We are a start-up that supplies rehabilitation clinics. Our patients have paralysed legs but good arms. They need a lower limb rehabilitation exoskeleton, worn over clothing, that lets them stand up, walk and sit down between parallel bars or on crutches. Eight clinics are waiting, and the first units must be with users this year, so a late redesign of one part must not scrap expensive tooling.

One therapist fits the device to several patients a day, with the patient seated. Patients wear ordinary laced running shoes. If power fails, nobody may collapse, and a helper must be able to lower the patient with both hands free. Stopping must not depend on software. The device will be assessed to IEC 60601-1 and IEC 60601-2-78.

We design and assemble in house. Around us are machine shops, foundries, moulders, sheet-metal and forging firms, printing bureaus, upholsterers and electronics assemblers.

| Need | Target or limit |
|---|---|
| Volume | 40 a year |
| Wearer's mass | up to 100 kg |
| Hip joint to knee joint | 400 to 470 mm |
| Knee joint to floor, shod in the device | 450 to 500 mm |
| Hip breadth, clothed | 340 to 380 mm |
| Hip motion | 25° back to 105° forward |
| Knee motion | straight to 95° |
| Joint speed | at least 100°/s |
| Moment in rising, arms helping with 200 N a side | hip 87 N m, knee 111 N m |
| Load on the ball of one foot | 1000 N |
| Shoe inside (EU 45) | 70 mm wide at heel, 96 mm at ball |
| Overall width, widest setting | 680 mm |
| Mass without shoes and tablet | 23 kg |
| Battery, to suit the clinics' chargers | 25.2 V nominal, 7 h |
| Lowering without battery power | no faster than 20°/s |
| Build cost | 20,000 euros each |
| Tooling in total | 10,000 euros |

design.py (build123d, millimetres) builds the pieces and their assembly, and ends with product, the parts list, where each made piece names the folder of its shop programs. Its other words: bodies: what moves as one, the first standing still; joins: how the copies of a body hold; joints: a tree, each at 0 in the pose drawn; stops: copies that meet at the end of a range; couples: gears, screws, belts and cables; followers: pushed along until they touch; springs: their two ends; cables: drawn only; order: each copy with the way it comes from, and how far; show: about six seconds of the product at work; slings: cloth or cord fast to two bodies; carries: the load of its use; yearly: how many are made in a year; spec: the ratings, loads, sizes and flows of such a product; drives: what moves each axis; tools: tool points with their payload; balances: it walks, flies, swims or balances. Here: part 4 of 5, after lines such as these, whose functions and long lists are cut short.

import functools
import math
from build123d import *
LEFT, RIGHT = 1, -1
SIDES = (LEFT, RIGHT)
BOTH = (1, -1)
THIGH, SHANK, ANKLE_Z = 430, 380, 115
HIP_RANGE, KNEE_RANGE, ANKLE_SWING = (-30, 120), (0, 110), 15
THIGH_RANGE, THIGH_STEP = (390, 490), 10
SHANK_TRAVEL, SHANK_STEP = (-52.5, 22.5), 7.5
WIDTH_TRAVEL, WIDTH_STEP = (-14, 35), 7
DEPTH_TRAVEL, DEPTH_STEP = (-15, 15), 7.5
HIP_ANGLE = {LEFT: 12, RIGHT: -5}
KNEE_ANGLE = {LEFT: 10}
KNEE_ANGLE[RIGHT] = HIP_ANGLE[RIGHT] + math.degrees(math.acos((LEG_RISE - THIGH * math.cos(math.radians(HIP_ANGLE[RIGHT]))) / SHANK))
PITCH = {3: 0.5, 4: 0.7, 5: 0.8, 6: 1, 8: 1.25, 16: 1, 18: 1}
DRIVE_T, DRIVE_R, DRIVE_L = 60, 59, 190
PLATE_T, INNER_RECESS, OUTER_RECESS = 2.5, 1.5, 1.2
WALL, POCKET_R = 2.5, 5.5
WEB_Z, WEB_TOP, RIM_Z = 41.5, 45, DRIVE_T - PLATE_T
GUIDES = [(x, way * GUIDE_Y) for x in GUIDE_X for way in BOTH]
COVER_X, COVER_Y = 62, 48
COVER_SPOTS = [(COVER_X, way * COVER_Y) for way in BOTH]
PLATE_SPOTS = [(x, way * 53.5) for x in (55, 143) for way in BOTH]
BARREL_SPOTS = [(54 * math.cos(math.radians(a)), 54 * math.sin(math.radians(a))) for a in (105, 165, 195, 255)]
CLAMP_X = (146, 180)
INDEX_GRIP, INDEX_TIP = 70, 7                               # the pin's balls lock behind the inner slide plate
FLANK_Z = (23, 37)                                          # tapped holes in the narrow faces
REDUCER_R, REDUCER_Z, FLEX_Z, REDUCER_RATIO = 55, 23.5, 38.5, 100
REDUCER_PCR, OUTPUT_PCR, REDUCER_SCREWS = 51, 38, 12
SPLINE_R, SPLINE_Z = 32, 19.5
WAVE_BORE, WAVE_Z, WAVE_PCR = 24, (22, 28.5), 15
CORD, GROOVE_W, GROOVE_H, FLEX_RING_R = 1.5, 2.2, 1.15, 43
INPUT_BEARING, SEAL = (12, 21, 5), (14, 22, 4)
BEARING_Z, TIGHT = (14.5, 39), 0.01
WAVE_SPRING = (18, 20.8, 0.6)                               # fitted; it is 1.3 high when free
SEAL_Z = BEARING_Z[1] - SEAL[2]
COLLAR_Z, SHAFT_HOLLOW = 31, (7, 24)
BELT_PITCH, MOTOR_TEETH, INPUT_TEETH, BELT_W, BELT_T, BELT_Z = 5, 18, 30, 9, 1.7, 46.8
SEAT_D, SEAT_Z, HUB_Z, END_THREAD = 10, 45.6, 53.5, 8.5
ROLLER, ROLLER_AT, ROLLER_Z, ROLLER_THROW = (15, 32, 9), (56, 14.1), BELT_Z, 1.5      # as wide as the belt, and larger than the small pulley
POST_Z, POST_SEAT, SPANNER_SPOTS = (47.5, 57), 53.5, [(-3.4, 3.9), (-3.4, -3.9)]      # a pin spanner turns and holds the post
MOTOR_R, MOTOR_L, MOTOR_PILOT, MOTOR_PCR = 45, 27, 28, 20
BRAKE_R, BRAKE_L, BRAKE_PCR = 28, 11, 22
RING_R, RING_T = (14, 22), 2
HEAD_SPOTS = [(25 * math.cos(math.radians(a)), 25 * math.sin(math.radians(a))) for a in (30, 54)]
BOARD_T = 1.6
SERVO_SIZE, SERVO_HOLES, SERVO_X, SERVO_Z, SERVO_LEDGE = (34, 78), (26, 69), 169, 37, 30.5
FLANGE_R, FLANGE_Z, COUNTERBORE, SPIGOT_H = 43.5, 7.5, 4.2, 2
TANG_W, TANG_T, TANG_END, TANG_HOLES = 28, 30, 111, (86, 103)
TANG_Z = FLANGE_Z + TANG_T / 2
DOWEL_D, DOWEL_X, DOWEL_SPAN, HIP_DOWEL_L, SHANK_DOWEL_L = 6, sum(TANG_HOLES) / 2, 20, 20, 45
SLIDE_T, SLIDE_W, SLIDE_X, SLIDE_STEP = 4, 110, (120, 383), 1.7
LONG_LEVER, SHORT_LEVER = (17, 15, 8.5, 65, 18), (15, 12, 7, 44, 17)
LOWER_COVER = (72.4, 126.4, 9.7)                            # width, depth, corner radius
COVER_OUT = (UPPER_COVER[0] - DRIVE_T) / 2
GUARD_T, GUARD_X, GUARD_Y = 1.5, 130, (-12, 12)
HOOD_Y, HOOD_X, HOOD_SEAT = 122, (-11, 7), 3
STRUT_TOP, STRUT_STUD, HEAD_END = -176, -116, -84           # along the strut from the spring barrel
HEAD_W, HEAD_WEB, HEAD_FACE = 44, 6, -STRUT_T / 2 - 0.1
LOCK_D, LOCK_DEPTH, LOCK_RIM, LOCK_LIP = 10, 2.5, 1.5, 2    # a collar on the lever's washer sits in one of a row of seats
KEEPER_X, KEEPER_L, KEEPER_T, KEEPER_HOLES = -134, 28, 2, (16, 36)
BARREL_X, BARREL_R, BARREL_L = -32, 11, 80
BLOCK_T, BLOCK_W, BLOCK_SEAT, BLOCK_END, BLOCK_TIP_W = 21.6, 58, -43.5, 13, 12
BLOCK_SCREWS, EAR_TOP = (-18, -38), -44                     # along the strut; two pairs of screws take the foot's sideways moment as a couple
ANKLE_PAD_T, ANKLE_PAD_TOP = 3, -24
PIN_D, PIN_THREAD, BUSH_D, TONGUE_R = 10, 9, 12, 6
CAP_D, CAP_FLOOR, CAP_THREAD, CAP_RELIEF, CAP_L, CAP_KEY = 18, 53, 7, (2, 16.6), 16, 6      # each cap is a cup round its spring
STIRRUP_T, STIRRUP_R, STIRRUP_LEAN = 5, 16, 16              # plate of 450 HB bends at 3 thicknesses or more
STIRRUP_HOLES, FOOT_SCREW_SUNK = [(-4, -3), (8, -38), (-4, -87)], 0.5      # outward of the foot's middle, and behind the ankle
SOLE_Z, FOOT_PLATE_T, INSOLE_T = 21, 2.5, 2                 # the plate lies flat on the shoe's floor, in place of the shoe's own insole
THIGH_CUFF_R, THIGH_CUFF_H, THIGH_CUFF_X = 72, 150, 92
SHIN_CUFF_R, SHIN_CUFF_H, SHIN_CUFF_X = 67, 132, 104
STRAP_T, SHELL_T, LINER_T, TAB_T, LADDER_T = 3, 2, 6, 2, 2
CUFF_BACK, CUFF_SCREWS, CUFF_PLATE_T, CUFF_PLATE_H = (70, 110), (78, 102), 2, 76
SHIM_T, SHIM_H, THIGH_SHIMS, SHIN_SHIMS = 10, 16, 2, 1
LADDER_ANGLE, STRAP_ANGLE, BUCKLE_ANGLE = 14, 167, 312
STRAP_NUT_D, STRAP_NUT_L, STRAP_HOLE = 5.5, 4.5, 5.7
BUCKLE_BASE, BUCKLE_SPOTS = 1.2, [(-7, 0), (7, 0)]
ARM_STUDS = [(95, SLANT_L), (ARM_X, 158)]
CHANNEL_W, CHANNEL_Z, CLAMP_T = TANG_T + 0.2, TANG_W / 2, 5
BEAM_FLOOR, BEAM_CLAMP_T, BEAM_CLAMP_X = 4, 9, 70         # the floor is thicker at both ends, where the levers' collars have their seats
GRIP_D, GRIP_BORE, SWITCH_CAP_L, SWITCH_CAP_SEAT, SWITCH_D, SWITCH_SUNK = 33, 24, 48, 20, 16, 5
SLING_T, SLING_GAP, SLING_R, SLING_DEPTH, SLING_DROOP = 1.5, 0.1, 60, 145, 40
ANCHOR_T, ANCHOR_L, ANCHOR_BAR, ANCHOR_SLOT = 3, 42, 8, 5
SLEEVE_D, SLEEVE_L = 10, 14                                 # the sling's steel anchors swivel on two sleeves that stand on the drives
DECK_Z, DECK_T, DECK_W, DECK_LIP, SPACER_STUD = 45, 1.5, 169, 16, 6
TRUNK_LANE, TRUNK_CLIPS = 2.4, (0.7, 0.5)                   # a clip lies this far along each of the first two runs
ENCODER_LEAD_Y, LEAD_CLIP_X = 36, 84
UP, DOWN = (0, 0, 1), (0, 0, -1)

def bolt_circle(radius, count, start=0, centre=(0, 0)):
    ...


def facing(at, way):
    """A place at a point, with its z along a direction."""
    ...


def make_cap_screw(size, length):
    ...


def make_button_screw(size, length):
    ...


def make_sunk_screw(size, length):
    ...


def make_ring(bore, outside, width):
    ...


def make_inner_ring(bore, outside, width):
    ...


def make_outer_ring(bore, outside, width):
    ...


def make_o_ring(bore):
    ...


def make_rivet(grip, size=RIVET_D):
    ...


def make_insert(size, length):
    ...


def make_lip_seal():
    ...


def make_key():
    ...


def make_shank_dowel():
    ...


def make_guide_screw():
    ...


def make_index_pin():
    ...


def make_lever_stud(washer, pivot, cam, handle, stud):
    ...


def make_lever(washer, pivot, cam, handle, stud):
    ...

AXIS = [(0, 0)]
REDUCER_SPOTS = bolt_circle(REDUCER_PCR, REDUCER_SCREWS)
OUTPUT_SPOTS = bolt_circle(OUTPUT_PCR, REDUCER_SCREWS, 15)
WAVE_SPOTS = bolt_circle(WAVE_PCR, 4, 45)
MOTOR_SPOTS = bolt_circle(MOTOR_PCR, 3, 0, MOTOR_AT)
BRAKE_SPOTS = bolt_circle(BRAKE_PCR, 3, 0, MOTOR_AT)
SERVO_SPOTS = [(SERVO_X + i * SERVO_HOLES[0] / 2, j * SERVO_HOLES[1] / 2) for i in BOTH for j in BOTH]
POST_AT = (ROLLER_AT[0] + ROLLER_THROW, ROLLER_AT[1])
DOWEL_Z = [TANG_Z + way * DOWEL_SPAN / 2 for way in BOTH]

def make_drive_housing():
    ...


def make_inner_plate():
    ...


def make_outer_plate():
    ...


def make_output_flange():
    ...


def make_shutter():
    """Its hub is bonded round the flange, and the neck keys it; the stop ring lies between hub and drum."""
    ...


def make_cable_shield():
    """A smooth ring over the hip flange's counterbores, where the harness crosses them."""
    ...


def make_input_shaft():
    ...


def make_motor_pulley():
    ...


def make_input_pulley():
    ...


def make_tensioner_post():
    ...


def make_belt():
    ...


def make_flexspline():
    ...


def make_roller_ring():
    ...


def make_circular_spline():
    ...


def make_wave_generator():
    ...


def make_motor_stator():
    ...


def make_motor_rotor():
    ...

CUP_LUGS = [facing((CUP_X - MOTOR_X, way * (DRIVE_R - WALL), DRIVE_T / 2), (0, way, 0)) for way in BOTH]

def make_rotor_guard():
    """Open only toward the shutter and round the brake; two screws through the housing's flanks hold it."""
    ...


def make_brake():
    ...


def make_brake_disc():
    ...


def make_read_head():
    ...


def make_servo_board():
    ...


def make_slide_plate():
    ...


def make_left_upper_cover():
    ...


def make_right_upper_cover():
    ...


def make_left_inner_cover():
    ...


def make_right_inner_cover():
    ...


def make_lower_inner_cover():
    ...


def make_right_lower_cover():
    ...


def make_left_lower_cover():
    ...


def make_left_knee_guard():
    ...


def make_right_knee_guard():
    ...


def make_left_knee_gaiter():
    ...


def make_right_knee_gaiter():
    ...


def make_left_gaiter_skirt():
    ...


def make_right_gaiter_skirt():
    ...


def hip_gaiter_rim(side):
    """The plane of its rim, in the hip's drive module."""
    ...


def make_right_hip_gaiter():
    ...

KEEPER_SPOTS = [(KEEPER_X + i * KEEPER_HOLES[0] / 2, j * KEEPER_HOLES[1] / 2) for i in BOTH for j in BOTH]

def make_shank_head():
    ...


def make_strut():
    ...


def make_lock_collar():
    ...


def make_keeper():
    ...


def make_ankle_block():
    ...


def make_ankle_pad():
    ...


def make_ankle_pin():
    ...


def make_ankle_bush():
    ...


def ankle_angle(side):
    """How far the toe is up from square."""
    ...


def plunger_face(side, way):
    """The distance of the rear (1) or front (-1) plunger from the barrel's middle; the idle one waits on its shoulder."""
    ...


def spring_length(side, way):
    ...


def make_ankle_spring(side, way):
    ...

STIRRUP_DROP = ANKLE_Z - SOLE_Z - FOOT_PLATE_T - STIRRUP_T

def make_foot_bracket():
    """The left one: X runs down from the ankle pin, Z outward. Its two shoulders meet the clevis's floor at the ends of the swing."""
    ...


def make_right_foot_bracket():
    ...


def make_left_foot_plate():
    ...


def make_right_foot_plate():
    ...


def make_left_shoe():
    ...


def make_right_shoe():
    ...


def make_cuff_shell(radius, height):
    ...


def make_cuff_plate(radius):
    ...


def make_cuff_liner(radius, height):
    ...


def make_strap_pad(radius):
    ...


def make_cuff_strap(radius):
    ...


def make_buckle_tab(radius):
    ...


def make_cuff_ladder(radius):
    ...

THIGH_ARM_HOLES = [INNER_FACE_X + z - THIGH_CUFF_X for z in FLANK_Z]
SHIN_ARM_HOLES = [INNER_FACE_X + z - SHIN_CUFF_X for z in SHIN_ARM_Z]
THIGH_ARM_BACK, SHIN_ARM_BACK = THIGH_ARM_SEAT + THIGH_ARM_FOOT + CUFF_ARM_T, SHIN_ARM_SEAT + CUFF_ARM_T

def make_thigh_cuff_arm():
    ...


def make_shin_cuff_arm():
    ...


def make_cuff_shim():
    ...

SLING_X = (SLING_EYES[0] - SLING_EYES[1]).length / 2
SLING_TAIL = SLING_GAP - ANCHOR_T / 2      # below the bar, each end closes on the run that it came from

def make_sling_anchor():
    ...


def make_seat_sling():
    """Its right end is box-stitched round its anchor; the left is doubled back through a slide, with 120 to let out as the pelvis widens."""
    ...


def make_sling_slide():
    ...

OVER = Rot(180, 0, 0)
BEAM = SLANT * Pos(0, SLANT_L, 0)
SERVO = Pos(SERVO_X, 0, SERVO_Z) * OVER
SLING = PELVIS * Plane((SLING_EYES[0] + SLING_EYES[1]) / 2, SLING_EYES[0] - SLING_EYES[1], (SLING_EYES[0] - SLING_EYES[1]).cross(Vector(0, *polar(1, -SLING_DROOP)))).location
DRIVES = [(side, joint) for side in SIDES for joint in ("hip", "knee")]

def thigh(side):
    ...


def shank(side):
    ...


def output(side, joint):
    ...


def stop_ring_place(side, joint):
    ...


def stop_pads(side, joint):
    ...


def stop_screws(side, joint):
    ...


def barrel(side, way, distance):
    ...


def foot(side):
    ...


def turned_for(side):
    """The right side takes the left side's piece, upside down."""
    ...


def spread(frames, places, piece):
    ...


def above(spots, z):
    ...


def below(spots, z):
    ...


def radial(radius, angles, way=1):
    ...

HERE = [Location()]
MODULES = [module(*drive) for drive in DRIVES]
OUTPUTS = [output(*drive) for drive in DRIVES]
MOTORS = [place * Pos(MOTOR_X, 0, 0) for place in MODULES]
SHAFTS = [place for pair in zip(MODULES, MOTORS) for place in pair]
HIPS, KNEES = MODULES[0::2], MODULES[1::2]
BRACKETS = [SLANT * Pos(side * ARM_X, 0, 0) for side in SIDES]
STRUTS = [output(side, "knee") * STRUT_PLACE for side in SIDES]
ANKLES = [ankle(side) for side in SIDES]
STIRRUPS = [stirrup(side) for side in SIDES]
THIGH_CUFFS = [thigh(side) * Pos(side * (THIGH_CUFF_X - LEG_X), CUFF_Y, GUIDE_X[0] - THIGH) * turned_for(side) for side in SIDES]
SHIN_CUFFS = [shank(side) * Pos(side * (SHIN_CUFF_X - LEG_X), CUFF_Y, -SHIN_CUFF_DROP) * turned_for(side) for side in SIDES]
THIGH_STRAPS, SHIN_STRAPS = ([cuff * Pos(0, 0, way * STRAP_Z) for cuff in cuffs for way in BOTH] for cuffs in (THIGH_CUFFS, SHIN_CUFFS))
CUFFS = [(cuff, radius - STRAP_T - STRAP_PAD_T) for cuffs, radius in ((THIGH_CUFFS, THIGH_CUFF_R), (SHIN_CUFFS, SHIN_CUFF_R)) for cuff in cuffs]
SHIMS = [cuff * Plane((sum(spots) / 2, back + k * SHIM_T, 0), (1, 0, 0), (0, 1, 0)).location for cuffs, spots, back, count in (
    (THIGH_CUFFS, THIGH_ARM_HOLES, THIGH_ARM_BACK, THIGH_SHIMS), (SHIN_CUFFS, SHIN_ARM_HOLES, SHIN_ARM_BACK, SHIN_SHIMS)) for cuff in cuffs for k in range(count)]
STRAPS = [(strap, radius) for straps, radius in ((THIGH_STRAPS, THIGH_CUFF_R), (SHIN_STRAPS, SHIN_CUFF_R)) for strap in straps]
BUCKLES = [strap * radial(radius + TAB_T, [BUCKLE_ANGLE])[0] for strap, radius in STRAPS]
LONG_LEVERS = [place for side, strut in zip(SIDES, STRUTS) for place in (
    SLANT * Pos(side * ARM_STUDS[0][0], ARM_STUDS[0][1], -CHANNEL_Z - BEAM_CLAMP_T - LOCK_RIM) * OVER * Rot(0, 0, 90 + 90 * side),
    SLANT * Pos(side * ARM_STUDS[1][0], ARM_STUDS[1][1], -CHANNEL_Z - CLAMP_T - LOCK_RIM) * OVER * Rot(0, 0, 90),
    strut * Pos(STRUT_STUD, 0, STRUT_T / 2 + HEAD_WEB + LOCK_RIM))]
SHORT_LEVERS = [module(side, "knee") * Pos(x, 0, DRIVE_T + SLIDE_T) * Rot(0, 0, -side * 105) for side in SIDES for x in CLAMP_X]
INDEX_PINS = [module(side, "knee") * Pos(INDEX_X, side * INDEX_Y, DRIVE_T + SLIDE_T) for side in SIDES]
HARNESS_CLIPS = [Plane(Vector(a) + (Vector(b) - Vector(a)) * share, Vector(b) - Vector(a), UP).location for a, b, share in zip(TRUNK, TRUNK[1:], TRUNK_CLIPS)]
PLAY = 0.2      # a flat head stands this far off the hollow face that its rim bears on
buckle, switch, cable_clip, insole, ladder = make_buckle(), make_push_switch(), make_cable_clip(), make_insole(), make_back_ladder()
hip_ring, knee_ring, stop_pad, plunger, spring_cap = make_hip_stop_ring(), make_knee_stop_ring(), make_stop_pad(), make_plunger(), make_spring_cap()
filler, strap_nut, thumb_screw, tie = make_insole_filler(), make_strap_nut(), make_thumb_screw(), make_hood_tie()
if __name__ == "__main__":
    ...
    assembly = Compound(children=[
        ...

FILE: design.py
        HIPS[1] * hip_gaiter_rim(RIGHT) * make_right_hip_gaiter(),  # Right hip gaiter-1
        *spread(LONG_LEVERS, HERE, make_lever_stud(*LONG_LEVER)),  # Clamp stud
        *spread(LONG_LEVERS, HERE, make_lever(*LONG_LEVER)),  # Cam lever
        *spread(LONG_LEVERS, above(AXIS, -LOCK_RIM), make_lock_collar()),  # Lock collar
        *spread(MODULES, HERE, make_drive_housing()),  # Drive housing
        *spread(MODULES, HERE, make_inner_plate()),  # Inner plate
        *spread(MODULES, HERE, make_outer_plate()),  # Outer plate
        *spread(MODULES, below(PLATE_SPOTS, 0), make_sunk_screw(3, 8)),  # Inner plate screw
        *spread(MODULES, above(PLATE_SPOTS + BARREL_SPOTS, DRIVE_T), make_sunk_screw(3, 8)),  # Outer plate screw
        *spread(MODULES, HERE, make_flexspline()),  # Flexspline
        *spread(MODULES, HERE, make_roller_ring()),  # Crossed-roller ring
        *spread(OUTPUTS, HERE, make_circular_spline()),  # Circular spline
        *spread(MODULES, HERE, make_wave_generator()),  # Wave generator
        *spread(MODULES, above(REDUCER_SPOTS, WEB_TOP), make_sunk_screw(4, 12)),  # Reducer screw
        *spread(MODULES, above(AXIS, WEB_Z - GROOVE_H / 2), make_o_ring(2 * FLEX_RING_R)),  # Housing O-ring
        *spread(OUTPUTS, above(AXIS, SPLINE_Z - GROOVE_H / 2), make_o_ring(2 * SPLINE_R)),  # Flange O-ring
        *spread(OUTPUTS, HERE, make_output_flange()),  # Output flange
        *spread(OUTPUTS, below(OUTPUT_SPOTS, FLANGE_Z + COUNTERBORE), make_cap_screw(4, 16)),  # Output screw
        *spread(MODULES, HERE, make_input_shaft()),  # Input shaft
        *spread(MODULES, above(WAVE_SPOTS, COLLAR_Z), make_cap_screw(3, 8)),  # Wave screw
        *spread(MODULES, [Pos(0, 0, z) for z in BEARING_Z], make_inner_ring(*INPUT_BEARING)),  # Input bearing inner ring
        *spread(MODULES, [Pos(0, 0, z) for z in BEARING_Z], make_outer_ring(*INPUT_BEARING)),  # Input bearing outer ring
        *spread(MODULES, below(AXIS, BEARING_Z[0]), make_ring(*WAVE_SPRING)),  # Wave washer
        *spread(MODULES, above(AXIS, SEAL_Z), make_lip_seal()),  # Lip seal
        *spread(MODULES, HERE, make_input_pulley()),  # Input pulley
        *spread(MOTORS, HERE, make_motor_pulley()),  # Motor pulley
        *spread(SHAFTS, HERE, make_key()),  # Key
        *spread(SHAFTS, above(AXIS, HUB_Z), make_ring(3.2, 15, 1)),  # Pulley washer
        *spread(SHAFTS, above(AXIS, HUB_Z + 1), make_button_screw(3, 8)),  # Pulley screw
        *spread(MODULES, HERE, make_belt()),  # Belt
        *spread(MODULES, above([ROLLER_AT], 0), make_tensioner_post()),  # Tensioner post
        *spread(MODULES, above([ROLLER_AT], ROLLER_Z), make_inner_ring(*ROLLER)),  # Roller inner ring
        *spread(MODULES, above([ROLLER_AT], ROLLER_Z), make_outer_ring(*ROLLER)),  # Roller outer ring
        *spread(MODULES, above([POST_AT], POST_SEAT), make_button_screw(4, 12)),  # Tensioner screw
        *spread(MOTORS, HERE, make_motor_stator()),  # Motor stator
        *spread(MOTORS, HERE, make_motor_rotor()),  # Motor rotor
        *spread(MODULES, above(MOTOR_SPOTS, WEB_TOP), make_sunk_screw(4, 10)),  # Motor screw
        *spread(MOTORS, HERE, make_rotor_guard()),  # Rotor guard
        *spread(MOTORS, CUP_LUGS, make_insert(3, 4)),  # Rotor guard insert
        *spread(MOTORS, [lug * Pos(0, 0, WALL) for lug in CUP_LUGS], make_button_screw(3, 6)),  # Rotor guard screw
        *spread(MOTORS, HERE, make_brake()),  # Brake
        *spread(MOTORS, HERE, make_brake_disc()),  # Brake disc
        *spread(MODULES, below(BRAKE_SPOTS, 0), make_sunk_screw(3, 8)),  # Brake screw
        *spread(OUTPUTS, above(AXIS, FLANGE_Z), make_ring(2 * RING_R[0], 2 * RING_R[1], RING_T)),  # Encoder ring
        *spread(MODULES, HERE, make_read_head()),  # Encoder head
        *spread(MODULES, below(HEAD_SPOTS, 0), make_sunk_screw(3, 6)),  # Encoder screw
        *spread(MODULES, [Pos(LEAD_CLIP_X, ENCODER_LEAD_Y, PLATE_T)], cable_clip),  # Lead clip
        *[hip * place * Pos(0, -side * TRUNK_LANE, PLATE_T) * cable_clip for side, hip in zip(SIDES, HIPS) for place in HARNESS_CLIPS],  # Harness clip
        *spread(OUTPUTS[0::2], below(AXIS, FLANGE_Z), make_cable_shield()),  # Cable shield
        *spread(MODULES, [SERVO], make_servo_board()),  # Servo board
        *spread(MODULES, below(SERVO_SPOTS, SERVO_Z - BOARD_T), make_button_screw(3, 8)),  # Servo screw
        *[stop_ring_place(side, "hip") * hip_ring for side in SIDES],  # Hip stop ring
        *[stop_ring_place(side, "knee") * knee_ring for side in SIDES],  # Knee stop ring
        *[place * stop_pad for drive in DRIVES for place in stop_pads(*drive)],  # Stop pad
        *[place * make_button_screw(4, 16) for drive in DRIVES for place in stop_screws(*drive)],  # Stop screw
        *spread(OUTPUTS, HERE, make_shutter()),  # Shutter
        *spread(HIPS, [Pos(0, 0, DRIVE_T), OVER], make_slide_plate()),  # Slide plate
        *spread(HIPS, above(GUIDES, DRIVE_T + SLIDE_T) + below(GUIDES, -SLIDE_T), make_sunk_screw(5, 16)),  # Slide screw
        *spread(KNEES, above(GUIDES, RIM_Z) + below(GUIDES, PLATE_T), make_guide_screw()),  # Guide screw
        *spread(SHORT_LEVERS, HERE, make_lever_stud(*SHORT_LEVER)),  # Thigh clamp stud
        *spread(SHORT_LEVERS, HERE, make_lever(*SHORT_LEVER)),  # Thigh cam lever
        *spread(INDEX_PINS, HERE, make_index_pin()),  # Index pin
        HIPS[0] * make_left_upper_cover(),  # Left upper cover-1
        HIPS[1] * make_right_upper_cover(),  # Right upper cover-1
        HIPS[0] * make_left_inner_cover(),  # Left inner cover-1
        HIPS[1] * make_right_inner_cover(),  # Right inner cover-1
        *spread(HIPS, above(COVER_SPOTS, DRIVE_T + COVER_OUT), make_button_screw(5, 20)),  # Upper cover screw
        *[place * Pos(COVER_X, -side * COVER_Y, -COVER_OUT) * OVER * make_button_screw(5, 20) for side, place in zip(SIDES, HIPS)],  # Inner cover screw
        KNEES[0] * make_left_lower_cover(),  # Left lower cover-1
        KNEES[1] * make_right_lower_cover(),  # Right lower cover-1
        *[place * facing((COVER_X, -side * LOWER_COVER[1] / 2, z), (0, -side, 0)) * make_button_screw(5, 12) for side, place in zip(SIDES, KNEES) for z in FLANK_Z],  # Lower cover screw
        *spread(KNEES, HERE, make_lower_inner_cover()),  # Lower inner cover
        SLING * make_seat_sling(),  # Seat sling-1
        *spread([SLING], [Pos(side * SLING_X, 0, 0) * Rot(0, 90, 0) for side in SIDES], make_sling_anchor()),  # Sling anchor
        SLING * Pos(SLING_X + SLING_TAIL - SLING_GAP / 2, ANCHOR_L + 16, 0) * make_sling_slide(),  # Sling slide-1
        *[place * Pos(COVER_X, side * COVER_Y, 0) * OVER * make_ring(5.3, SLEEVE_D, SLEEVE_L) for side, place in zip(SIDES, HIPS)],  # Sling sleeve
        *[place * Pos(COVER_X, side * COVER_Y, -SLEEVE_L) * OVER * make_ring(5.3, 15, 1.2) for side, place in zip(SIDES, HIPS)],  # Sling washer
        *[place * Pos(COVER_X, side * COVER_Y, -SLEEVE_L - 1.2) * OVER * make_button_screw(5, 25) for side, place in zip(SIDES, HIPS)],  # Sling screw
        *spread(STRUTS, HERE, make_shank_head()),  # Shank head
        *[output(side, "knee") * facing((x, -side * HEAD_W / 2, TANG_Z), (0, -side, 0)) * make_button_screw(8, 40) for side in SIDES for x in TANG_HOLES],  # Shank screw
        *[output(side, "knee") * facing((DOWEL_X, -side * HEAD_W / 2, z), (0, -side, 0)) * make_shank_dowel() for side in SIDES for z in DOWEL_Z],  # Shank dowel
        OUTPUTS[1] * make_left_knee_guard(),  # Left knee guard-1
        OUTPUTS[3] * make_right_knee_guard(),  # Right knee guard-1
        *[output(side, "knee") * Pos(GUARD_X, side * y, FLANGE_Z + TANG_T + HOOD_SEAT) * make_button_screw(4, 10) for side in SIDES for y in GUARD_Y],  # Guard screw
        OUTPUTS[1] * make_left_knee_gaiter(),  # Left knee gaiter-1
        OUTPUTS[3] * make_right_knee_gaiter(),  # Right knee gaiter-1
        OUTPUTS[1] * make_left_gaiter_skirt(),  # Left gaiter skirt-1
        OUTPUTS[3] * make_right_gaiter_skirt(),  # Right gaiter skirt-1
        *spread(STRUTS, HERE, make_strut()),  # Strut
        *spread(STRUTS, below([(KEEPER_X, 0)], HEAD_FACE), make_keeper()),  # Keeper
        *spread(STRUTS, below(KEEPER_SPOTS, HEAD_FACE - KEEPER_T), make_button_screw(3, 8)),  # Keeper screw
        *spread(ANKLES, HERE, make_ankle_block()),  # Ankle block
        *spread(STRUTS, [facing((x, way * HEAD_W / 2, 0), (0, way, 0)) for way in BOTH for x in BLOCK_SCREWS], make_button_screw(6, 16)),  # Block screw
        *spread(ANKLES, [OVER], make_ankle_pin()),  # Ankle pin
        *spread(ANKLES, above(AXIS, BLOCK_T / 2), make_ring(5.3, 15, 1.2)),  # Pin washer
        *spread(ANKLES, above(AXIS, BLOCK_T / 2 + 1.2), make_button_screw(5, 8)),  # Pin screw
        *spread(ANKLES, above(AXIS, -BLOCK_T / 2 - ANKLE_PAD_T), make_ankle_pad()),  # Ankle pad
        *[barrel(side, way, plunger_face(side, way)) * plunger for side in SIDES for way in BOTH],  # Plunger
        *[barrel(side, way, BARREL_L / 2) * spring_cap for side in SIDES for way in BOTH],  # Spring cap
        barrel(LEFT, 1, CAP_FLOOR - spring_length(LEFT, 1)) * make_ankle_spring(LEFT, 1),  # Left rear spring-1
        barrel(LEFT, -1, CAP_FLOOR - spring_length(LEFT, -1)) * make_ankle_spring(LEFT, -1),  # Left front spring-1
        barrel(RIGHT, 1, CAP_FLOOR - spring_length(RIGHT, 1)) * make_ankle_spring(RIGHT, 1),  # Right rear spring-1
        barrel(RIGHT, -1, CAP_FLOOR - spring_length(RIGHT, -1)) * make_ankle_spring(RIGHT, -1),  # Right front spring-1
        STIRRUPS[0] * make_foot_bracket(),  # Foot bracket-1
        STIRRUPS[1] * make_right_foot_bracket(),  # Right foot bracket-1
        *spread(STIRRUPS, above(AXIS, STIRRUP_T / 2) + below(AXIS, -STIRRUP_T / 2), make_ankle_bush()),  # Ankle bush
        *[foot(side) * Pos(side * x, y, ANKLE_Z - STIRRUP_DROP - FOOT_SCREW_SUNK) * make_sunk_screw(5, 8) for side in SIDES for x, y in STIRRUP_HOLES],  # Foot screw
        foot(LEFT) * Pos(0, 0, SOLE_Z + FOOT_PLATE_T / 2) * make_left_foot_plate(),  # Left foot plate-1
        foot(RIGHT) * Pos(0, 0, SOLE_Z + FOOT_PLATE_T / 2) * make_right_foot_plate(),  # Right foot plate-1
        *[foot(side) * Pos(0, 0, SOLE_Z + FOOT_PLATE_T + STIRRUP_T / 2) * turned_for(side) * filler for side in SIDES],  # Insole filler
        *[foot(side) * Pos(0, 0, ANKLE_Z - STIRRUP_DROP + INSOLE_T / 2) * turned_for(side) * insole for side in SIDES],  # Insole
        foot(LEFT) * make_left_shoe(),  # Left shoe-1
        foot(RIGHT) * make_right_shoe(),  # Right shoe-1
        *spread(THIGH_CUFFS, HERE, make_thigh_cuff_arm()),  # Thigh cuff arm
        *spread(THIGH_CUFFS, [facing((x, THIGH_ARM_BACK + THIGH_SHIMS * SHIM_T, 0), (0, 1, 0)) for x in THIGH_ARM_HOLES], make_button_screw(5, 45)),  # Thigh arm screw
        *spread(THIGH_CUFFS, HERE, make_cuff_shell(THIGH_CUFF_R, THIGH_CUFF_H)),  # Thigh cuff shell
        *spread(THIGH_CUFFS, HERE, make_cuff_plate(THIGH_CUFF_R)),  # Thigh cuff plate
        *spread(THIGH_CUFFS, HERE, make_cuff_liner(THIGH_CUFF_R, THIGH_CUFF_H)),  # Thigh cuff liner
        *spread(THIGH_STRAPS, HERE, make_strap_pad(THIGH_CUFF_R)),  # Thigh strap pad
        *spread(THIGH_STRAPS, HERE, make_cuff_strap(THIGH_CUFF_R)),  # Thigh strap
        *spread(THIGH_STRAPS, HERE, make_buckle_tab(THIGH_CUFF_R)),  # Thigh buckle tab
        *spread(THIGH_STRAPS, HERE, make_cuff_ladder(THIGH_CUFF_R)),  # Thigh ladder
        *spread(SHIN_CUFFS, HERE, make_shin_cuff_arm()),  # Shin cuff arm
        *spread(SHIN_CUFFS, [facing((x, SHIN_ARM_BACK + SHIN_SHIMS * SHIM_T, 0), (0, 1, 0)) for x in SHIN_ARM_HOLES], make_button_screw(5, 25)),  # Shin arm screw
        *spread(SHIN_CUFFS, HERE, make_cuff_shell(SHIN_CUFF_R, SHIN_CUFF_H)),  # Shin cuff shell
        *spread(SHIN_CUFFS, HERE, make_cuff_plate(SHIN_CUFF_R)),  # Shin cuff plate
        *spread(SHIN_CUFFS, HERE, make_cuff_liner(SHIN_CUFF_R, SHIN_CUFF_H)),  # Shin cuff liner
        *spread(SHIN_STRAPS, HERE, make_strap_pad(SHIN_CUFF_R)),  # Shin strap pad
        *spread(SHIN_STRAPS, HERE, make_cuff_strap(SHIN_CUFF_R)),  # Shin strap
        *spread(SHIN_STRAPS, HERE, make_buckle_tab(SHIN_CUFF_R)),  # Shin buckle tab
        *spread(SHIN_STRAPS, HERE, make_cuff_ladder(SHIN_CUFF_R)),  # Shin ladder
        *spread(SHIMS, HERE, make_cuff_shim()),  # Cuff shim
        *[cuff * place * make_button_screw(5, 12) for cuff, inside in CUFFS for place in radial(inside - PLAY, CUFF_SCREWS, -1)],  # Cuff screw
        *[strap * radial(radius - STRAP_T + LADDER_T - PLAY, [LADDER_ANGLE])[0] * make_ring(5.3, 10, 1) for strap, radius in STRAPS],  # Ladder washer
        *[strap * radial(radius - STRAP_T + LADDER_T + 1 - PLAY, [LADDER_ANGLE])[0] * make_rivet(SHELL_T + LADDER_T + 1) for strap, radius in STRAPS],  # Ladder rivet
        *[strap * radial(radius - STRAP_T - SHELL_T - PLAY, [STRAP_ANGLE], -1)[0] * strap_nut for strap, radius in STRAPS],  # Strap nut
        *[strap * radial(radius, [STRAP_ANGLE])[0] * thumb_screw for strap, radius in STRAPS],  # Strap screw
        *spread(BUCKLES[:4] + BUCKLES[6:], HERE, buckle),  # Cuff buckle
        *spread(BUCKLES[4:6], HERE, buckle),  # Bright buckle
        *spread(BUCKLES, above(BUCKLE_SPOTS, BUCKLE_BASE), make_rivet(6, 3)),  # Buckle rivet
    ])


# ---------------------------------------------------------------- pieces, bodies and joints

NAME = {LEFT: "Left", RIGHT: "Right"}
END = {1: "rear", -1: "front"}
REAR, AHEAD = (0, 1, 0), (0, -1, 0)
RATIO = (REDUCER_RATIO + 1) * INPUT_TEETH / MOTOR_TEETH      # the flexspline is held, and the circular spline is the output
WEARER_KG, VOLTS, LOCK_TURNS = 100, 25.2, 3
# Hip, knee and ankle of one leg
LEADING, TRAILING, STANDING, SWINGING, SEATED = (24, 12, -10), (-12, 10, 12), (8, 16, 8), (38, 68, 0), (88, 92, 4)
# 118 N m at a joint meets the 111 of rising with the trunk well forward. With the trunk at 30 degrees, a wearer of 100 kg
# pushes 200 N on each crutch or bar from a low seat, as he is taught to
MOTOR_RATED, MOTOR_PEAK, MOTOR_RPM, EFFICIENCY = 0.48, 1.2, 3000, 0.65
JOINT_PEAK = 118      # the controller caps each motor's current at this moment, to spare the reducer


def of(piece, k=0, count=1):
    """The k-th set of so many copies."""
    return [f"{piece}-{k * count + n + 1}" for n in range(count)]


def one(piece, k=0):
    return f"{piece}-{k + 1}"


def point(frame, at=(0, 0, 0)):
    return [round(v, 3) for v in (frame * Pos(*at)).position]


def toward(frame, way=UP):
    return [round(v, 6) for v in (frame * Pos(*way)).position - frame.position]


def made(material, finish, *names):
    return {name: {"folder": name.lower().replace(" ", "_"), "material": material, "finish": finish} for name in names}


def bought(what, *names, **words):
    return {name: {"bought": what, **words} for name in names}


def threads(spots, size, z0, z1, male=False):
    return [{"male": male, "d": size, "pitch": PITCH[size], "from": [x, y, z0], "to": [x, y, z1]} for x, y in spots]


ANODISED, CLOTH = "#1d1e21 anodised", "#151517 fabric"
REDUCER = "flat strain wave reducer, size 25, 100:1, with crossed-roller output bearing"
MOTOR = "flat brushless motor 90 x 27, 24 V 220 W, with open-collector Hall sensors and 1024-line encoder"
BRAKE = "spring-applied brake 56 x 11, 1 N m, 24 V 6 W"
BUCKLE, LADDER = "ratchet buckle for 18 mm ladder strap", {"material": "TPU", "finish": "black plastic"}

pieces = {
    **made("aluminium 7075-T6", ANODISED, "Crossbeam", "Saddle", "Left pelvic arm", "Right pelvic arm", "Left hip bracket", "Right hip bracket", "Left bracket lid", "Right bracket lid", "Drive housing",
           "Output flange", "Slide plate", "Shank head", "Strut", "Ankle block", "Thigh cuff arm", "Shin cuff arm", "Back plate", "Spring cap"),
    **made("aluminium 7075-T6", "aluminium", "Hip stop ring", "Knee stop ring", "Input pulley", "Motor pulley", "Tube nut"),
    **made("aluminium 6061-T6", ANODISED, "Beam lid", "Handle socket", "Switch cap", "Inner plate", "Outer plate", "Cuff shim"),
    **made("aluminium 6061-T4", ANODISED, "Left handle", "Right handle"),
    **made("aluminium 5052-H32", "#55575c paint", "Box lid"),
    **made("aluminium 5052-H32", "aluminium", "Deck", "Thigh cuff plate", "Shin cuff plate"),
    **made("alloy steel 42CrMo4", "steel", "Input shaft"),
    **made("stainless steel 303", "stainless steel", "Tensioner post", "Ankle pin", "Lock collar"),
    **made("stainless steel 304", "stainless steel", "Keeper", "Sling anchor"),
    **made("stainless spring steel 301", "stainless steel", "Left foot plate", "Right foot plate"),
    **made("wear steel 450 HB", "black paint", "Foot bracket", "Right foot bracket"),
    **made("phosphor bronze", "bronze", "Ankle bush", "Plunger"),
    **made("acetal (POM)", "black plastic", "Left arm liner", "Right arm liner"),
    **made("PET", "white plastic", "Cable shield"),
    **made("PA12", "#2b2d30 plastic", "Left upper cover", "Right upper cover", "Left lower cover", "Right lower cover"),
    **made("PA12", "#17181a plastic", "Left inner cover", "Right inner cover", "Lower inner cover", "Left knee guard", "Right knee guard", "Left hip hood", "Right hip hood", "Tablet holder",
           "Shutter", "Rotor guard"),
    **made("PA12", "#17181a plastic", "Rear box"),      # a flame-retardant grade
    **made("ABS", "#26272b plastic", "Back shell"),
    **made("PP", "#26272b plastic", "Thigh cuff shell", "Shin cuff shell"),
    **made("foam", "#3c3e3d foam", "Thigh cuff liner", "Shin cuff liner", "Battery pad", "Battery side pad"),
    **made("foam", "#19191b foam", "Back pad", "Thigh strap pad", "Shin strap pad", "Ankle pad"),
    **made("foam", "white foam", "Insole", "Insole filler"),
    **made("leather", "#1f2123 leather", "Thigh strap", "Shin strap", "Thigh buckle tab", "Shin buckle tab"),
    **made("fabric", CLOTH, "Left corset belt", "Right corset belt", "Hook tape", "Corset strap", "Front panel", "Front patch", "Hip flap", "Loop tab", "Seat sling",
           "Left hip gaiter", "Right hip gaiter", "Left knee gaiter", "Right knee gaiter", "Left gaiter skirt", "Right gaiter skirt", "Hood tie"),
    **made("FR4", "green plastic", "Power board", "Controller board", "Servo board"),
    **made("spring steel", "steel", *[f"{NAME[side]} {END[way]} spring" for side in SIDES for way in BOTH]),
    **bought(REDUCER, "Flexspline", material="steel", grams=120),
    **bought(REDUCER, "Crossed-roller ring", material="steel", grams=350, threads=threads(REDUCER_SPOTS, 4, REDUCER_Z, FLEX_Z)),
    **bought(REDUCER, "Circular spline", material="steel", grams=335, threads=threads(OUTPUT_SPOTS, 4, SPLINE_Z, SPLINE_Z + 10)),
    **bought(REDUCER, "Wave generator", material="steel", grams=105, threads=threads(WAVE_SPOTS, 3, *WAVE_Z)),
    **bought(MOTOR, "Motor stator", material="steel", finish="copper", grams=310, threads=threads(bolt_circle(MOTOR_PCR, 3), 4, WEB_Z, WEB_Z - 8)),
    **bought(MOTOR, "Motor rotor", material="steel", grams=220, threads=threads(AXIS, 3, HUB_Z - 0.2, HUB_Z - 0.2 - END_THREAD)),
    **bought(BRAKE, "Brake", material="steel", finish="blackened steel", grams=135, threads=threads(bolt_circle(BRAKE_PCR, 3), 3, PLATE_T, PLATE_T + 6.5)),
    **bought(BRAKE, "Brake disc", material="steel", grams=15),
    **bought("magnetic ring 28 x 44 x 2 for absolute encoder", "Encoder ring", material="steel", finish="blackened steel", grams=11),
    **bought("absolute encoder read head, 14 bit, SPI, 5 V 0.5 W", "Encoder head", finish="green plastic", grams=4, threads=threads(HEAD_SPOTS, 3, PLATE_T, FLANGE_Z - 0.3)),
    **bought("toothed belt HTD 340-5M-9", "Belt", material="rubber CR", finish="black rubber", grams=11),
    **bought("BEARING 6801", "Input bearing inner ring", "Input bearing outer ring"),
    **bought("BEARING 6002", "Roller inner ring", "Roller outer ring"),
    **bought("rotary shaft lip seal 14 x 22 x 4", "Lip seal", material="rubber NBR", finish="black rubber", grams=2),
    **bought(f"ORING {2 * FLEX_RING_R}x{CORD}", "Housing O-ring"),
    **bought(f"ORING {2 * SPLINE_R}x{CORD}", "Flange O-ring"),
    **made("rubber", "black rubber", "Stop pad"),      # cast polyurethane of 95 Shore A

    **bought("parallel key DIN 6885 A 3 x 3 x 6", "Key", material="steel"),
    **bought("dowel pin ISO 8734 6 m6 x 20", "Hip dowel", material="steel"),
    **bought("self-locking clevis pin 6 x 45 with spring latch, hardened, shank 5.92 to 5.96", "Shank dowel", material="steel"),
    **bought("washer 3.2 x 15 x 1", "Pulley washer", material="stainless steel 304"),
    **bought("wave spring washer for a 21 mm bearing, 18 x 20.8 x 1.3", "Wave washer", material="spring steel", finish="blackened steel"),      # drawn flat at its fitted height
    **bought("ISO7089 M4", "Shell washer"),
    **bought("spacer sleeve 5.3 x 10 x 14", "Sling sleeve", material="stainless steel 304"),
    **bought("washer ISO 7093 5.3 x 15 x 1.2", "Sling washer", "Pin washer", material="stainless steel 304"),
    **bought("low-head shoulder screw 8 x 5, M5", "Guide screw", material="stainless steel 304", threads=threads(AXIS, 5, 0, -8, True)),
    **bought("ball lock pin 6 x 70 with knob", "Index pin", material="steel", finish="black plastic", grams=23),
    **bought("cam lever 65 with M6 stud and captive thrust plate", "Clamp stud", material="steel", finish="stainless steel", grams=16, threads=threads(AXIS, 6, 0, -LONG_LEVER[4], True)),
    **bought("cam lever 65 with M6 stud and captive thrust plate", "Cam lever", material="aluminium", finish=ANODISED, grams=21),
    **bought("cam lever 44 with M6 stud", "Thigh clamp stud", material="steel", finish="stainless steel", grams=12, threads=threads(AXIS, 6, 0, -SHORT_LEVER[4], True)),
    **bought("cam lever 44 with M6 stud", "Thigh cam lever", material="aluminium", finish=ANODISED, grams=11),
    **bought(BUCKLE, "Cuff buckle", material="aluminium", finish="blackened steel", grams=16),
    **bought(BUCKLE, "Bright buckle", "Back buckle", material="aluminium", finish="aluminium", grams=16),
    **bought("toothed ladder strap 18 x 110 with a reinforced eye, 600 N", "Thigh ladder", "Shin ladder", **LADDER),
    **bought("toothed ladder strap 18 x 70", "Back ladder", "Waist ladder", **LADDER),
    **bought("welded rectangular ring for 50 mm webbing, wire 4, 2 kN", "Wire loop", material="stainless steel 304", finish="stainless steel"),
    **bought("three-bar slide clip for 40 mm webbing, 2 kN", "Sling slide", material="stainless steel 304", finish="stainless steel"),
    **bought("cable grommet 14 x 10", "Grommet", material="rubber EPDM", finish="black rubber"),
    **bought("rubber cable bush 5 x 9 x 12", "Cable bush", material="rubber EPDM", finish="black rubber"),
    **bought("edge grommet for a 40 x 24 opening", "Edge grommet", material="rubber EPDM", finish="black rubber"),
    **bought("self-adhesive flat cable clip 13 x 4", "Lead clip", "Harness clip", material="PA6", finish="grey plastic"),
    **bought("foam grip tube 24 x 33", "Grip", material="foam", finish="#19191b foam", grams=15),
    **bought("running shoe, left, size 45", "Left shoe", material="foam", finish="white plastic", grams=300),
    **bought("running shoe, right, size 45", "Right shoe", material="foam", finish="white plastic", grams=300),
    **bought("lithium-ion battery pack 7S4P 25.2 V 290 Wh 60 A, with fuse, protection circuit, thermistor and a protected charging lead", "Battery", finish="blue plastic", grams=1700),
    **bought("primary battery pack, 9 CR2 cells, 27 V 0.8 Ah, with PTC protection and lead", "Reserve battery", finish="yellow plastic", grams=105),
    **bought("single-board computer with radio, 5 V 4 W", "Computer", finish="green plastic", grams=50),
    **bought("tablet, 8 inch, cordless", "Tablet", finish="black plastic", grams=330, prop=True),
    **bought("emergency stop switch 16 mm, latching mushroom head, two NC contacts and one NO, potted lead, 30 V 2 A", "Stop button", finish="red plastic", grams=18, threads=threads(AXIS, SWITCH_D, 0, -14, True)),
    **bought("push switch 16 mm, 30 V 2 A", "Step button", finish="stainless steel", grams=14, threads=threads(AXIS, SWITCH_D, 0, -14, True)),
    **bought("turn switch 16 mm, two latched positions, one NO and one NC contact, 30 V 2 A", "Release button", finish="yellow plastic", grams=14, threads=threads(AXIS, SWITCH_D, 0, -14, True)),
    **bought("latching push switch 16 mm, 30 V 3 A", "Main switch", finish="stainless steel", grams=14, threads=threads(AXIS, SWITCH_D, 0, -14, True)),
    **bought("ring nut M16 x 1", "Switch nut", material="brass", threads=threads(AXIS, SWITCH_D, 0, 3)),
    **bought("thick-film power resistor LTO 150, 4.7 ohm, TO-247", "Braking resistor", finish="black plastic", grams=4),
    **bought("thermal fuse 104 C, 15 A 50 V DC, with mounting tab", "Thermal fuse", finish="white plastic", grams=3),
    **bought("JACK 5.5x2.1", "Charging socket"),
    **bought("ISO4035 M8x1", "Socket nut"),
    **bought("hexagon spacer M4 x 45, male and female", "Deck spacer", material="aluminium", threads=threads(AXIS, 4, 0, -SPACER_STUD, True) + threads(AXIS, 4, DECK_Z, DECK_Z - 10)),
    **bought("STANDOFF M3x8", "Standoff"),
    **bought("CLINCH M3", "Clinch nut"),
    **bought("INSERT M4x6", "Box insert"),
    **bought("INSERT M3x4", "Buckle insert", "Rotor guard insert"),
    **bought("RIVET 3x6", "Buckle rivet"),
    **bought("RIVET 5x4.5", "Wing rivet"),
    **bought("RIVET 5x5", "Ladder rivet"),
    **bought("ISO7089 M5", "Ladder washer"),
    **bought("flanged sleeve nut M4, 5.5 x 4.5", "Strap nut", material="stainless steel 304", threads=threads(AXIS, 4, 0.8, -STRAP_NUT_L)),
    **bought("flat thumb screw DIN 653 M4 x 6", "Strap screw", material="aluminium", finish=ANODISED, threads=threads(AXIS, 4, 0, -6, True)),
    **bought("ISO4762 M3x8", "Wave screw"),
    **bought("ISO4762 M4x8", "Box side screw"),
    **bought("ISO4762 M4x16", "Output screw"),
    **bought("ISO4762 M5x12", "Handle screw"),
    **bought("ISO4762 M6x45", "Saddle screw"),
    **bought("ISO10642 M3x6", "Encoder screw"),
    **bought("ISO10642 M3x8", "Liner screw", "Inner plate screw", "Outer plate screw", "Brake screw"),
    **bought("ISO10642 M4x10", "Motor screw"),
    **bought("ISO10642 M4x12", "Reducer screw"),
    **bought("ISO10642 M5x8", "Foot screw"),
    **bought("ISO10642 M5x16", "Slide screw"),
    **bought("ISO7380 M3x5", "Buckle screw"),
    **bought("ISO7380 M3x6", "Board screw", "Rotor guard screw"),
    **bought("ISO7380 M3x8", "Pulley screw", "Servo screw", "Keeper screw"),
    **bought("ISO7380 M3x10", "Holder screw", "Resistor screw"),
    **bought("ISO7380 M4x8", "Deck screw", "Box lid screw", "Shell screw"),
    **bought("ISO7380 M4x10", "Hood screw", "Guard screw"),
    **bought("ISO7380 M4x12", "Box screw", "Tensioner screw"),
    **bought("ISO7380 M5x8", "Pin screw"),
    **bought("ISO7380 M5x12", "Switch cap screw", "Beam lid screw", "Lower cover screw", "Cuff screw"),
    **bought("ISO7380 M5x25", "Shin arm screw", finish="zinc steel"),
    **bought("ISO7380 M5x20", "Upper cover screw", "Inner cover screw", finish="blackened steel"),
    **bought("ISO7380 M5x25", "Sling screw"),
    **bought("ISO7380 M5x45", "Thigh arm screw"),
    **bought("ISO7380 M4x16", "Bracket lid screw", "Stop screw"),
    **bought("ISO7380 M6x14", "Socket screw"),
    **bought("ISO7380 M6x16", "Back plate screw", "Block screw", finish="zinc steel"),
    **bought("ISO7380 M8x25", "Hip screw"),
    **bought("ISO7380 M8x40", "Shank screw"),
}
pieces["Spring cap"]["threads"] = threads(AXIS, CAP_D, -CAP_RELIEF[0], -CAP_THREAD, True)
pieces["Ankle block"]["threads"] = [{"male": False, "d": CAP_D, "pitch": PITCH[CAP_D], "from": [BARREL_X, way * BARREL_L / 2, 0], "to": [BARREL_X, way * (BARREL_L / 2 - CAP_THREAD - 1), 0]} for way in BOTH]

bodies = {"pelvis": of("Crossbeam")}
joins, joints, stops, couples, followers, springs, drives = [], [], [], [], [], [], []
slings = [["Seat sling-1", "left upper thigh", "right upper thigh"]]


def join(how, firsts, seconds):
    joins.extend([a, b, how] for a, b in zip(firsts, seconds * (len(firsts) // len(seconds))))


def add_joint(name, kind, on, moves, copies, frame, way, **words):
    bodies.setdefault(moves, []).extend(copies)
    joints.append({"name": name, "type": kind, "on": on, "moves": moves, "at": point(frame), "axis": toward(frame, way), **words})


def add_stops(name, ends, pairs):
    stops.extend({"joint": name, "at": end, "between": pair} for end, pair in zip(ends, pairs * 2))


def add_lever(name, on, copy, frame, sizes):
    add_joint(name, "hinge", on, name, [copy], frame * Pos(0, 0, sizes[1]), AHEAD, range=[0, 90], holds_by=[copy, copy.replace("am lever", "lamp stud")])
    return {name: 90}


def cuff_buckles(limb, k):
    return of("Bright buckle", 0, 2) if (limb, k) == ("Shin", 0) else of("Cuff buckle", k if limb == "Thigh" else 2, 2)


def cuff_shims(limb, k):
    return of("Cuff shim", k, THIGH_SHIMS) if limb == "Thigh" else [one("Cuff shim", 2 * THIGH_SHIMS + k * SHIN_SHIMS + i) for i in range(SHIN_SHIMS)]


def cuff_copies(limb, k):
    n = k + 2 * (limb == "Shin")
    shell, straps, tabs = of(f"{limb} cuff shell", k), of(f"{limb} strap", k, 2), of(f"{limb} buckle tab", k, 2)
    join("glue", of(f"{limb} cuff liner", k), of(f"{limb} cuff plate", k))      # hook-and-loop, so that it comes out for washing and for the screws
    join("sew", of(f"{limb} strap pad", k, 2) + tabs, straps)
    return (shell + straps + tabs + cuff_buckles(limb, k) + of(f"{limb} cuff arm", k) + of(f"{limb} cuff liner", k) + of(f"{limb} arm screw", k, 2) + of(f"{limb} strap pad", k, 2)
            + of(f"{limb} ladder", k, 2) + of(f"{limb} cuff plate", k) + cuff_shims(limb, k) + of("Buckle rivet", n, 4)
            + [copy for piece in ("Cuff screw", "Ladder washer", "Ladder rivet", "Strap nut", "Strap screw") for copy in of(piece, n, 2)])


def add_drive(side, joint, carrier, driven):
    """Motor, belt and reducer ride on the carrier; the output flange belongs to the driven link."""
    n, k, name = DRIVES.index((side, joint)), SIDES.index(side), f"{NAME[side].lower()} {joint}"
    inner, outer = of("Input bearing inner ring", n, 2), of("Input bearing outer ring", n, 2)
    ring = of(f"{joint.title()} stop ring", k)
    bodies[carrier] += [one(piece, n) for piece in ("Drive housing", "Inner plate", "Outer plate", "Flexspline", "Crossed-roller ring", "Housing O-ring", "Lip seal", "Belt",
                                                    "Tensioner post", "Roller inner ring", "Tensioner screw", "Motor stator", "Encoder head", "Servo board", "Lead clip", "Rotor guard")]
    for piece, count in (("Inner plate screw", 4), ("Outer plate screw", 8), ("Reducer screw", REDUCER_SCREWS), ("Motor screw", 3), ("Encoder screw", 2), ("Servo screw", 4), ("Stop pad", 2), ("Stop screw", 4)):
        bodies[carrier] += of(piece, n, count)
    bodies[carrier] += ring + outer[1:] + of("Brake", n) + of("Brake screw", n, 3) + of("Rotor guard insert", n, 2) + of("Rotor guard screw", n, 2)
    bodies[driven] += [one(piece, n) for piece in ("Output flange", "Circular spline", "Flange O-ring", "Encoder ring", "Wave washer", "Shutter")] + of("Output screw", n, REDUCER_SCREWS) + outer[:1]
    hubs = [[one(piece, 2 * n + i) for piece in ("Key", "Pulley washer", "Pulley screw")] for i in range(2)]
    add_joint(f"{name} input", "hinge", carrier, f"{name} input", [one(piece, n) for piece in ("Input shaft", "Wave generator", "Input pulley")] + of("Wave screw", n, 4) + inner + hubs[0], MODULES[n] * Pos(0, 0, COLLAR_Z), UP)
    add_joint(f"{name} rotor", "hinge", carrier, f"{name} rotor", of("Motor rotor", n) + of("Motor pulley", n) + hubs[1] + of("Brake disc", n), MOTORS[n] * Pos(0, 0, COLLAR_Z), UP)
    add_joint(f"{name} roller", "hinge", carrier, f"{name} roller", of("Roller outer ring", n), MODULES[n] * Pos(*ROLLER_AT, ROLLER_Z), UP)
    couples.append({"follows": f"{name} input", "drive": name, "ratio": side * (REDUCER_RATIO + 1), "between": [one("Wave generator", n), one("Circular spline", n)], "unit": True})
    couples.append({"follows": f"{name} rotor", "drive": f"{name} input", "between": [one("Motor pulley", n), one("Input pulley", n)], "belt": one("Belt", n)})
    couples.append({"follows": f"{name} roller", "drive": f"{name} input", "between": [one("Roller outer ring", n), one("Input pulley", n)], "belt": one("Belt", n), "crossed": True})
    drives.append({"joint": name, "by": [one("Motor stator", n), one("Motor rotor", n)], "rated": round(MOTOR_RATED * RATIO * EFFICIENCY),
                   "peak": min(JOINT_PEAK, round(MOTOR_PEAK * RATIO * EFFICIENCY)), "speed": round(MOTOR_RPM * 6 / RATIO), "brake": True})
    join("press", inner, of("Input shaft", n))
    join("press", outer[1:] + of("Lip seal", n), of("Drive housing", n))
    join("press", of("Roller inner ring", n), of("Tensioner post", n))
    join("press", of("Rotor guard insert", n, 2), of("Rotor guard", n))      # knurled, and melted in
    join("glue", of("Encoder ring", n) + of("Shutter", n), of("Output flange", n))
    join("glue", of("Stop pad", n, 2), ring)
    join("glue", of("Lead clip", n) + of("Harness clip", k, 2) * (joint == "hip"), of("Inner plate", n))


def add_leg(side):
    k, Side, leg = SIDES.index(side), NAME[side], NAME[side].lower()
    arm, bracket, upper, lower, head, strut, lock, sole = (f"{leg} {link}" for link in ("pelvic arm", "hip bracket", "upper thigh", "lower thigh", "shank", "strut", "shank lock", "foot"))
    studs, levers, collars = of("Clamp stud", k, 3), of("Cam lever", k, 3), of("Lock collar", k, 3)
    locks = [f"{leg} width lock", f"{leg} depth lock", lock]
    opened = [add_lever(f"{leg} {what} lever", on, levers[i], LONG_LEVERS[3 * k + i], LONG_LEVER) for i, (what, on) in enumerate(zip(("width", "depth", "shank"), locks))]
    thigh_open = {}
    for i in range(2):
        thigh_open |= add_lever(f"{leg} thigh lever {i + 1}", lower, one("Thigh cam lever", 2 * k + i), SHORT_LEVERS[2 * k + i], SHORT_LEVER)
    thigh_travel = [length - THIGH for length in THIGH_RANGE]
    swing = [way * ANKLE_SWING - ankle_angle(side) for way in (-1, 1)]
    seated = {f"{leg} hip": SEATED[0] - HIP_ANGLE[side], f"{leg} knee": SEATED[1] - KNEE_ANGLE[side]}      # lengths are set while the frame sits on its stool
    plates, guides = of("Slide plate", k, 2), of("Guide screw", k, 8)
    foot_bracket = "Foot bracket-1" if side == LEFT else "Right foot bracket-1"

    add_joint(f"{leg} pelvis width", "slide", "pelvis", arm, [f"{Side} pelvic arm-1", f"{Side} arm liner-1"] + of("Liner screw", k, 3),
              BEAM * Pos(side * ARM_STUDS[0][0], 0, 0), (side, 0, 0), range=WIDTH_TRAVEL, after=opened[0] | {locks[0]: LOCK_TURNS * 360}, holds_by=[f"{Side} pelvic arm-1", "Crossbeam-1"])
    add_joint(f"{leg} pelvis depth", "slide", arm, bracket, [f"{Side} hip bracket-1", f"{Side} hip hood-1", f"{Side} bracket lid-1"] + of("Bracket lid screw", k, 6) + of("Hip screw", k, 2) + of("Hood screw", k, 2)
              + of("Cable shield", k) + of("Hip dowel", k, 2) + of("Hood tie", k),
              BRACKETS[k] * Pos(0, ARM_STUDS[1][1], 0), AHEAD, range=DEPTH_TRAVEL, after=seated | opened[1] | {locks[1]: LOCK_TURNS * 360}, holds_by=[f"{Side} pelvic arm-1", f"{Side} bracket lid-1"])
    add_joint(f"{leg} hip", "hinge", bracket, upper, [f"{Side} upper cover-1", f"{Side} inner cover-1", f"{Side} hip gaiter-1"] + plates + of("Slide screw", k, 8) + of("Upper cover screw", k, 2) + of("Harness clip", k, 2)
              + [one(piece, k) for piece in ("Inner cover screw", "Sling sleeve", "Sling anchor", "Sling washer", "Sling screw")] + (of("Seat sling") + of("Sling slide")) * (side == LEFT),
              thigh(side), (-1, 0, 0), range=[end - HIP_ANGLE[side] for end in HIP_RANGE])
    add_joint(f"{leg} thigh length", "slide", upper, lower, [f"{Side} lower cover-1", f"{Side} knee gaiter-1"] + of("Lower inner cover", k) + of("Lower cover screw", k, 2)
              + guides + of("Thigh clamp stud", k, 2) + cuff_copies("Thigh", k),
              thigh(side) * Pos(0, 0, CLAMP_X[0] - THIGH), DOWN, range=thigh_travel, after=seated | thigh_open, holds_by=[one("Thigh clamp stud", 2 * k), plates[0]])
    # the pin locks both slide plates in any of eleven holes; its balls keep it in until its button is pressed
    add_joint(f"{leg} index pin", "slide", lower, f"{leg} index pin", of("Index pin", k), INDEX_PINS[k], UP, range=[0, INDEX_GRIP + INDEX_TIP + 3], loose=True)
    add_joint(f"{leg} knee", "hinge", lower, head, [f"{Side} knee guard-1", f"{Side} gaiter skirt-1"] + of("Shank head", k) + of("Shank screw", k, 2) + of("Shank dowel", k, 2)
              + of("Guard screw", k, 2) + of("Keeper", k) + of("Keeper screw", k, 4) + cuff_copies("Shin", k),
              shank(side), (1, 0, 0), range=[end - KNEE_ANGLE[side] for end in KNEE_RANGE])
    add_joint(f"{leg} shank length", "slide", head, strut, [one(piece, k) for piece in ("Strut", "Ankle block", "Ankle pin", "Pin washer", "Pin screw")]
              + of("Ankle pad", k) + of("Block screw", k, 4) + of("Spring cap", k, 2),
              STRUTS[k] * Pos(STRUT_STUD, 0, 0), (1, 0, 0), range=SHANK_TRAVEL, after=seated | opened[2] | {lock: LOCK_TURNS * 360}, holds_by=[one("Strut", k), one("Shank head", k)])
    # Each cam presses two links together, and the collar in its seat carries their load without friction. The open lever
    # backs the stud off three turns, and its captive washer lifts the collar, which is bonded round it, out of the seat
    for i, (on, wall) in enumerate(((arm, BEAM_CLAMP_T), (arm, CLAMP_T), (strut, HEAD_WEB))):
        add_joint(locks[i], "screw", on, locks[i], [studs[i], collars[i]], LONG_LEVERS[3 * k + i], UP, pitch=PITCH[6], range=[0, (LONG_LEVER[4] - wall) / PITCH[6] * 360], after=opened[i], comes_out=True)
    # the ankle swings through its whole range whenever the foot is off the floor
    add_joint(f"{leg} ankle", "hinge", strut, sole, [f"{Side} shoe-1", f"{Side} foot plate-1", foot_bracket] + of("Insole filler", k) + of("Insole", k) + of("Ankle bush", k, 2) + of("Foot screw", k, 3),
              ANKLES[k], (0, 0, -side), range=swing, after=seated, holds_by=[one("Plunger", 2 * k + (ankle_angle(side) < 0)), foot_bracket])
    for i, way in enumerate(BOTH):
        name, copy = f"{leg} {END[way]} plunger", one("Plunger", 2 * k + i)
        stroke = [TONGUE_R - BARREL_X * math.sin(math.radians(angle)) - plunger_face(side, way) for angle in (0, ANKLE_SWING)]
        add_joint(name, "slide", strut, name, [copy, f"{Side} {END[way]} spring-1"], barrel(side, way, plunger_face(side, way)), UP, range=stroke)
        add_stops(name, stroke[:1], [[copy, one("Ankle block", k)]])
        followers.append({"joint": name, "between": [copy, foot_bracket], "toward": -1})
        springs.append({"copy": f"{Side} {END[way]} spring-1", "from": [strut, point(barrel(side, way, CAP_FLOOR))], "to": [name, point(barrel(side, way, CAP_FLOOR - spring_length(side, way)))]})
    add_stops(f"{leg} pelvis width", WIDTH_TRAVEL, [[studs[0], "Crossbeam-1"]])
    add_stops(f"{leg} pelvis depth", DEPTH_TRAVEL, [[studs[1], f"{Side} bracket lid-1"]])
    add_stops(f"{leg} thigh length", thigh_travel, [[guides[2], plates[0]], [guides[0], plates[0]]])
    add_stops(f"{leg} shank length", SHANK_TRAVEL, [[studs[2], one("Shank head", k)]])
    add_stops(f"{leg} ankle", swing, [[foot_bracket, one("Ankle block", k)]])
    add_drive(side, "hip", upper, bracket)
    add_drive(side, "knee", lower, head)
    join("press", of("Hip dowel", k, 2), of("Output flange", 2 * k))
    for latched in (of("Shank head", k), of("Output flange", 2 * k + 1)):      # each latch is pressed in on its way through cheeks and tang
        join("snap", of("Shank dowel", k, 2), latched)
    # hook-and-loop holds each gaiter on the thigh's cover, and its other end on the hood or guard
    join("glue", [f"{Side} {piece}-1" for piece in ("hip gaiter", "knee gaiter", "gaiter skirt")], [f"{Side} {piece}-1" for piece in ("upper cover", "lower cover", "knee guard")])
    join("sew", of("Hood tie", k), [f"{Side} hip hood-1"])      # the stitches' holes aren't drawn
    slings.extend([[f"{Side} hip gaiter-1", bracket, upper], [f"{Side} knee gaiter-1", head, lower]])
    join("press", of("Ankle bush", k, 2), [foot_bracket])
    join("glue", of("Insole filler", k), [f"{Side} foot plate-1"])
    join("glue", of("Insole", k) + of("Ankle pad", k), of("Insole filler", k) + of("Ankle block", k))      # hook-and-loop
    join("glue", collars, studs)
    join("glue", of("Cable shield", k), of("Output flange", 2 * k))
    join("press", of("Grip", k), [f"{Side} handle-1"])
    join("glue", of("Tube nut", k, 3), [f"{Side} handle-1"])
    join("press", of("Cable bush", k, 3), of("Tube nut", k, 3))
    belt, straps = [f"{Side} corset belt-1"], of("Corset strap", k, 2)
    join("sew", of("Back shell") + straps, belt)      # the stitches' holes in the shell aren't drawn
    join("sew", of("Hook tape", k, 2), straps)      # to the strap's inner run; the free end is pulled tight and pressed on, and drawn out of its loop to open the corset
    join("sew", of("Hip flap", k) + of("Waist ladder", k), straps[:1])


for leg_side in SIDES:
    add_leg(leg_side)
join("press", of("Standoff", 0, 14), 6 * of("Back plate") + 8 * of("Deck"))
join("press", of("Clinch nut", 0, 4), of("Box lid"))
join("press", of("Grommet") + of("Edge grommet"), of("Handle socket") + of("Beam lid"))
join("press", of("Box insert", 0, 10) + of("Buckle insert", 0, 4), of("Rear box"))      # knurled, and melted in
join("glue", of("Battery pad", 0, 2), of("Back plate") + of("Deck"))
join("glue", of("Battery side pad", 0, 2), of("Battery"))
join("glue", of("Reserve battery"), of("Rear box"))      # hook-and-loop
join("glue", of("Back pad"), of("Back shell"))      # hook-and-loop, so that the screws under it stay in reach
join("sew", of("Front panel") + of("Loop tab", 0, 2), of("Left corset belt"))
join("sew", of("Loop tab", 0, 2), of("Front patch"))
join("clamp", of("Sling slide"), of("Seat sling"))


# ---------------------------------------------------------------- order of assembly

def put(copies, frame=None, way=UP, travel=40, **words):
    return {"put": copies, **({"from": toward(frame, way), "travel": travel} if frame else {}), **words}


def aside(name, steps, *way, **words):
    """Builds a group on the bench, then puts it in."""
    return [{"group": name, "steps": steps}, put([f"@{name}"], *way, **words)]
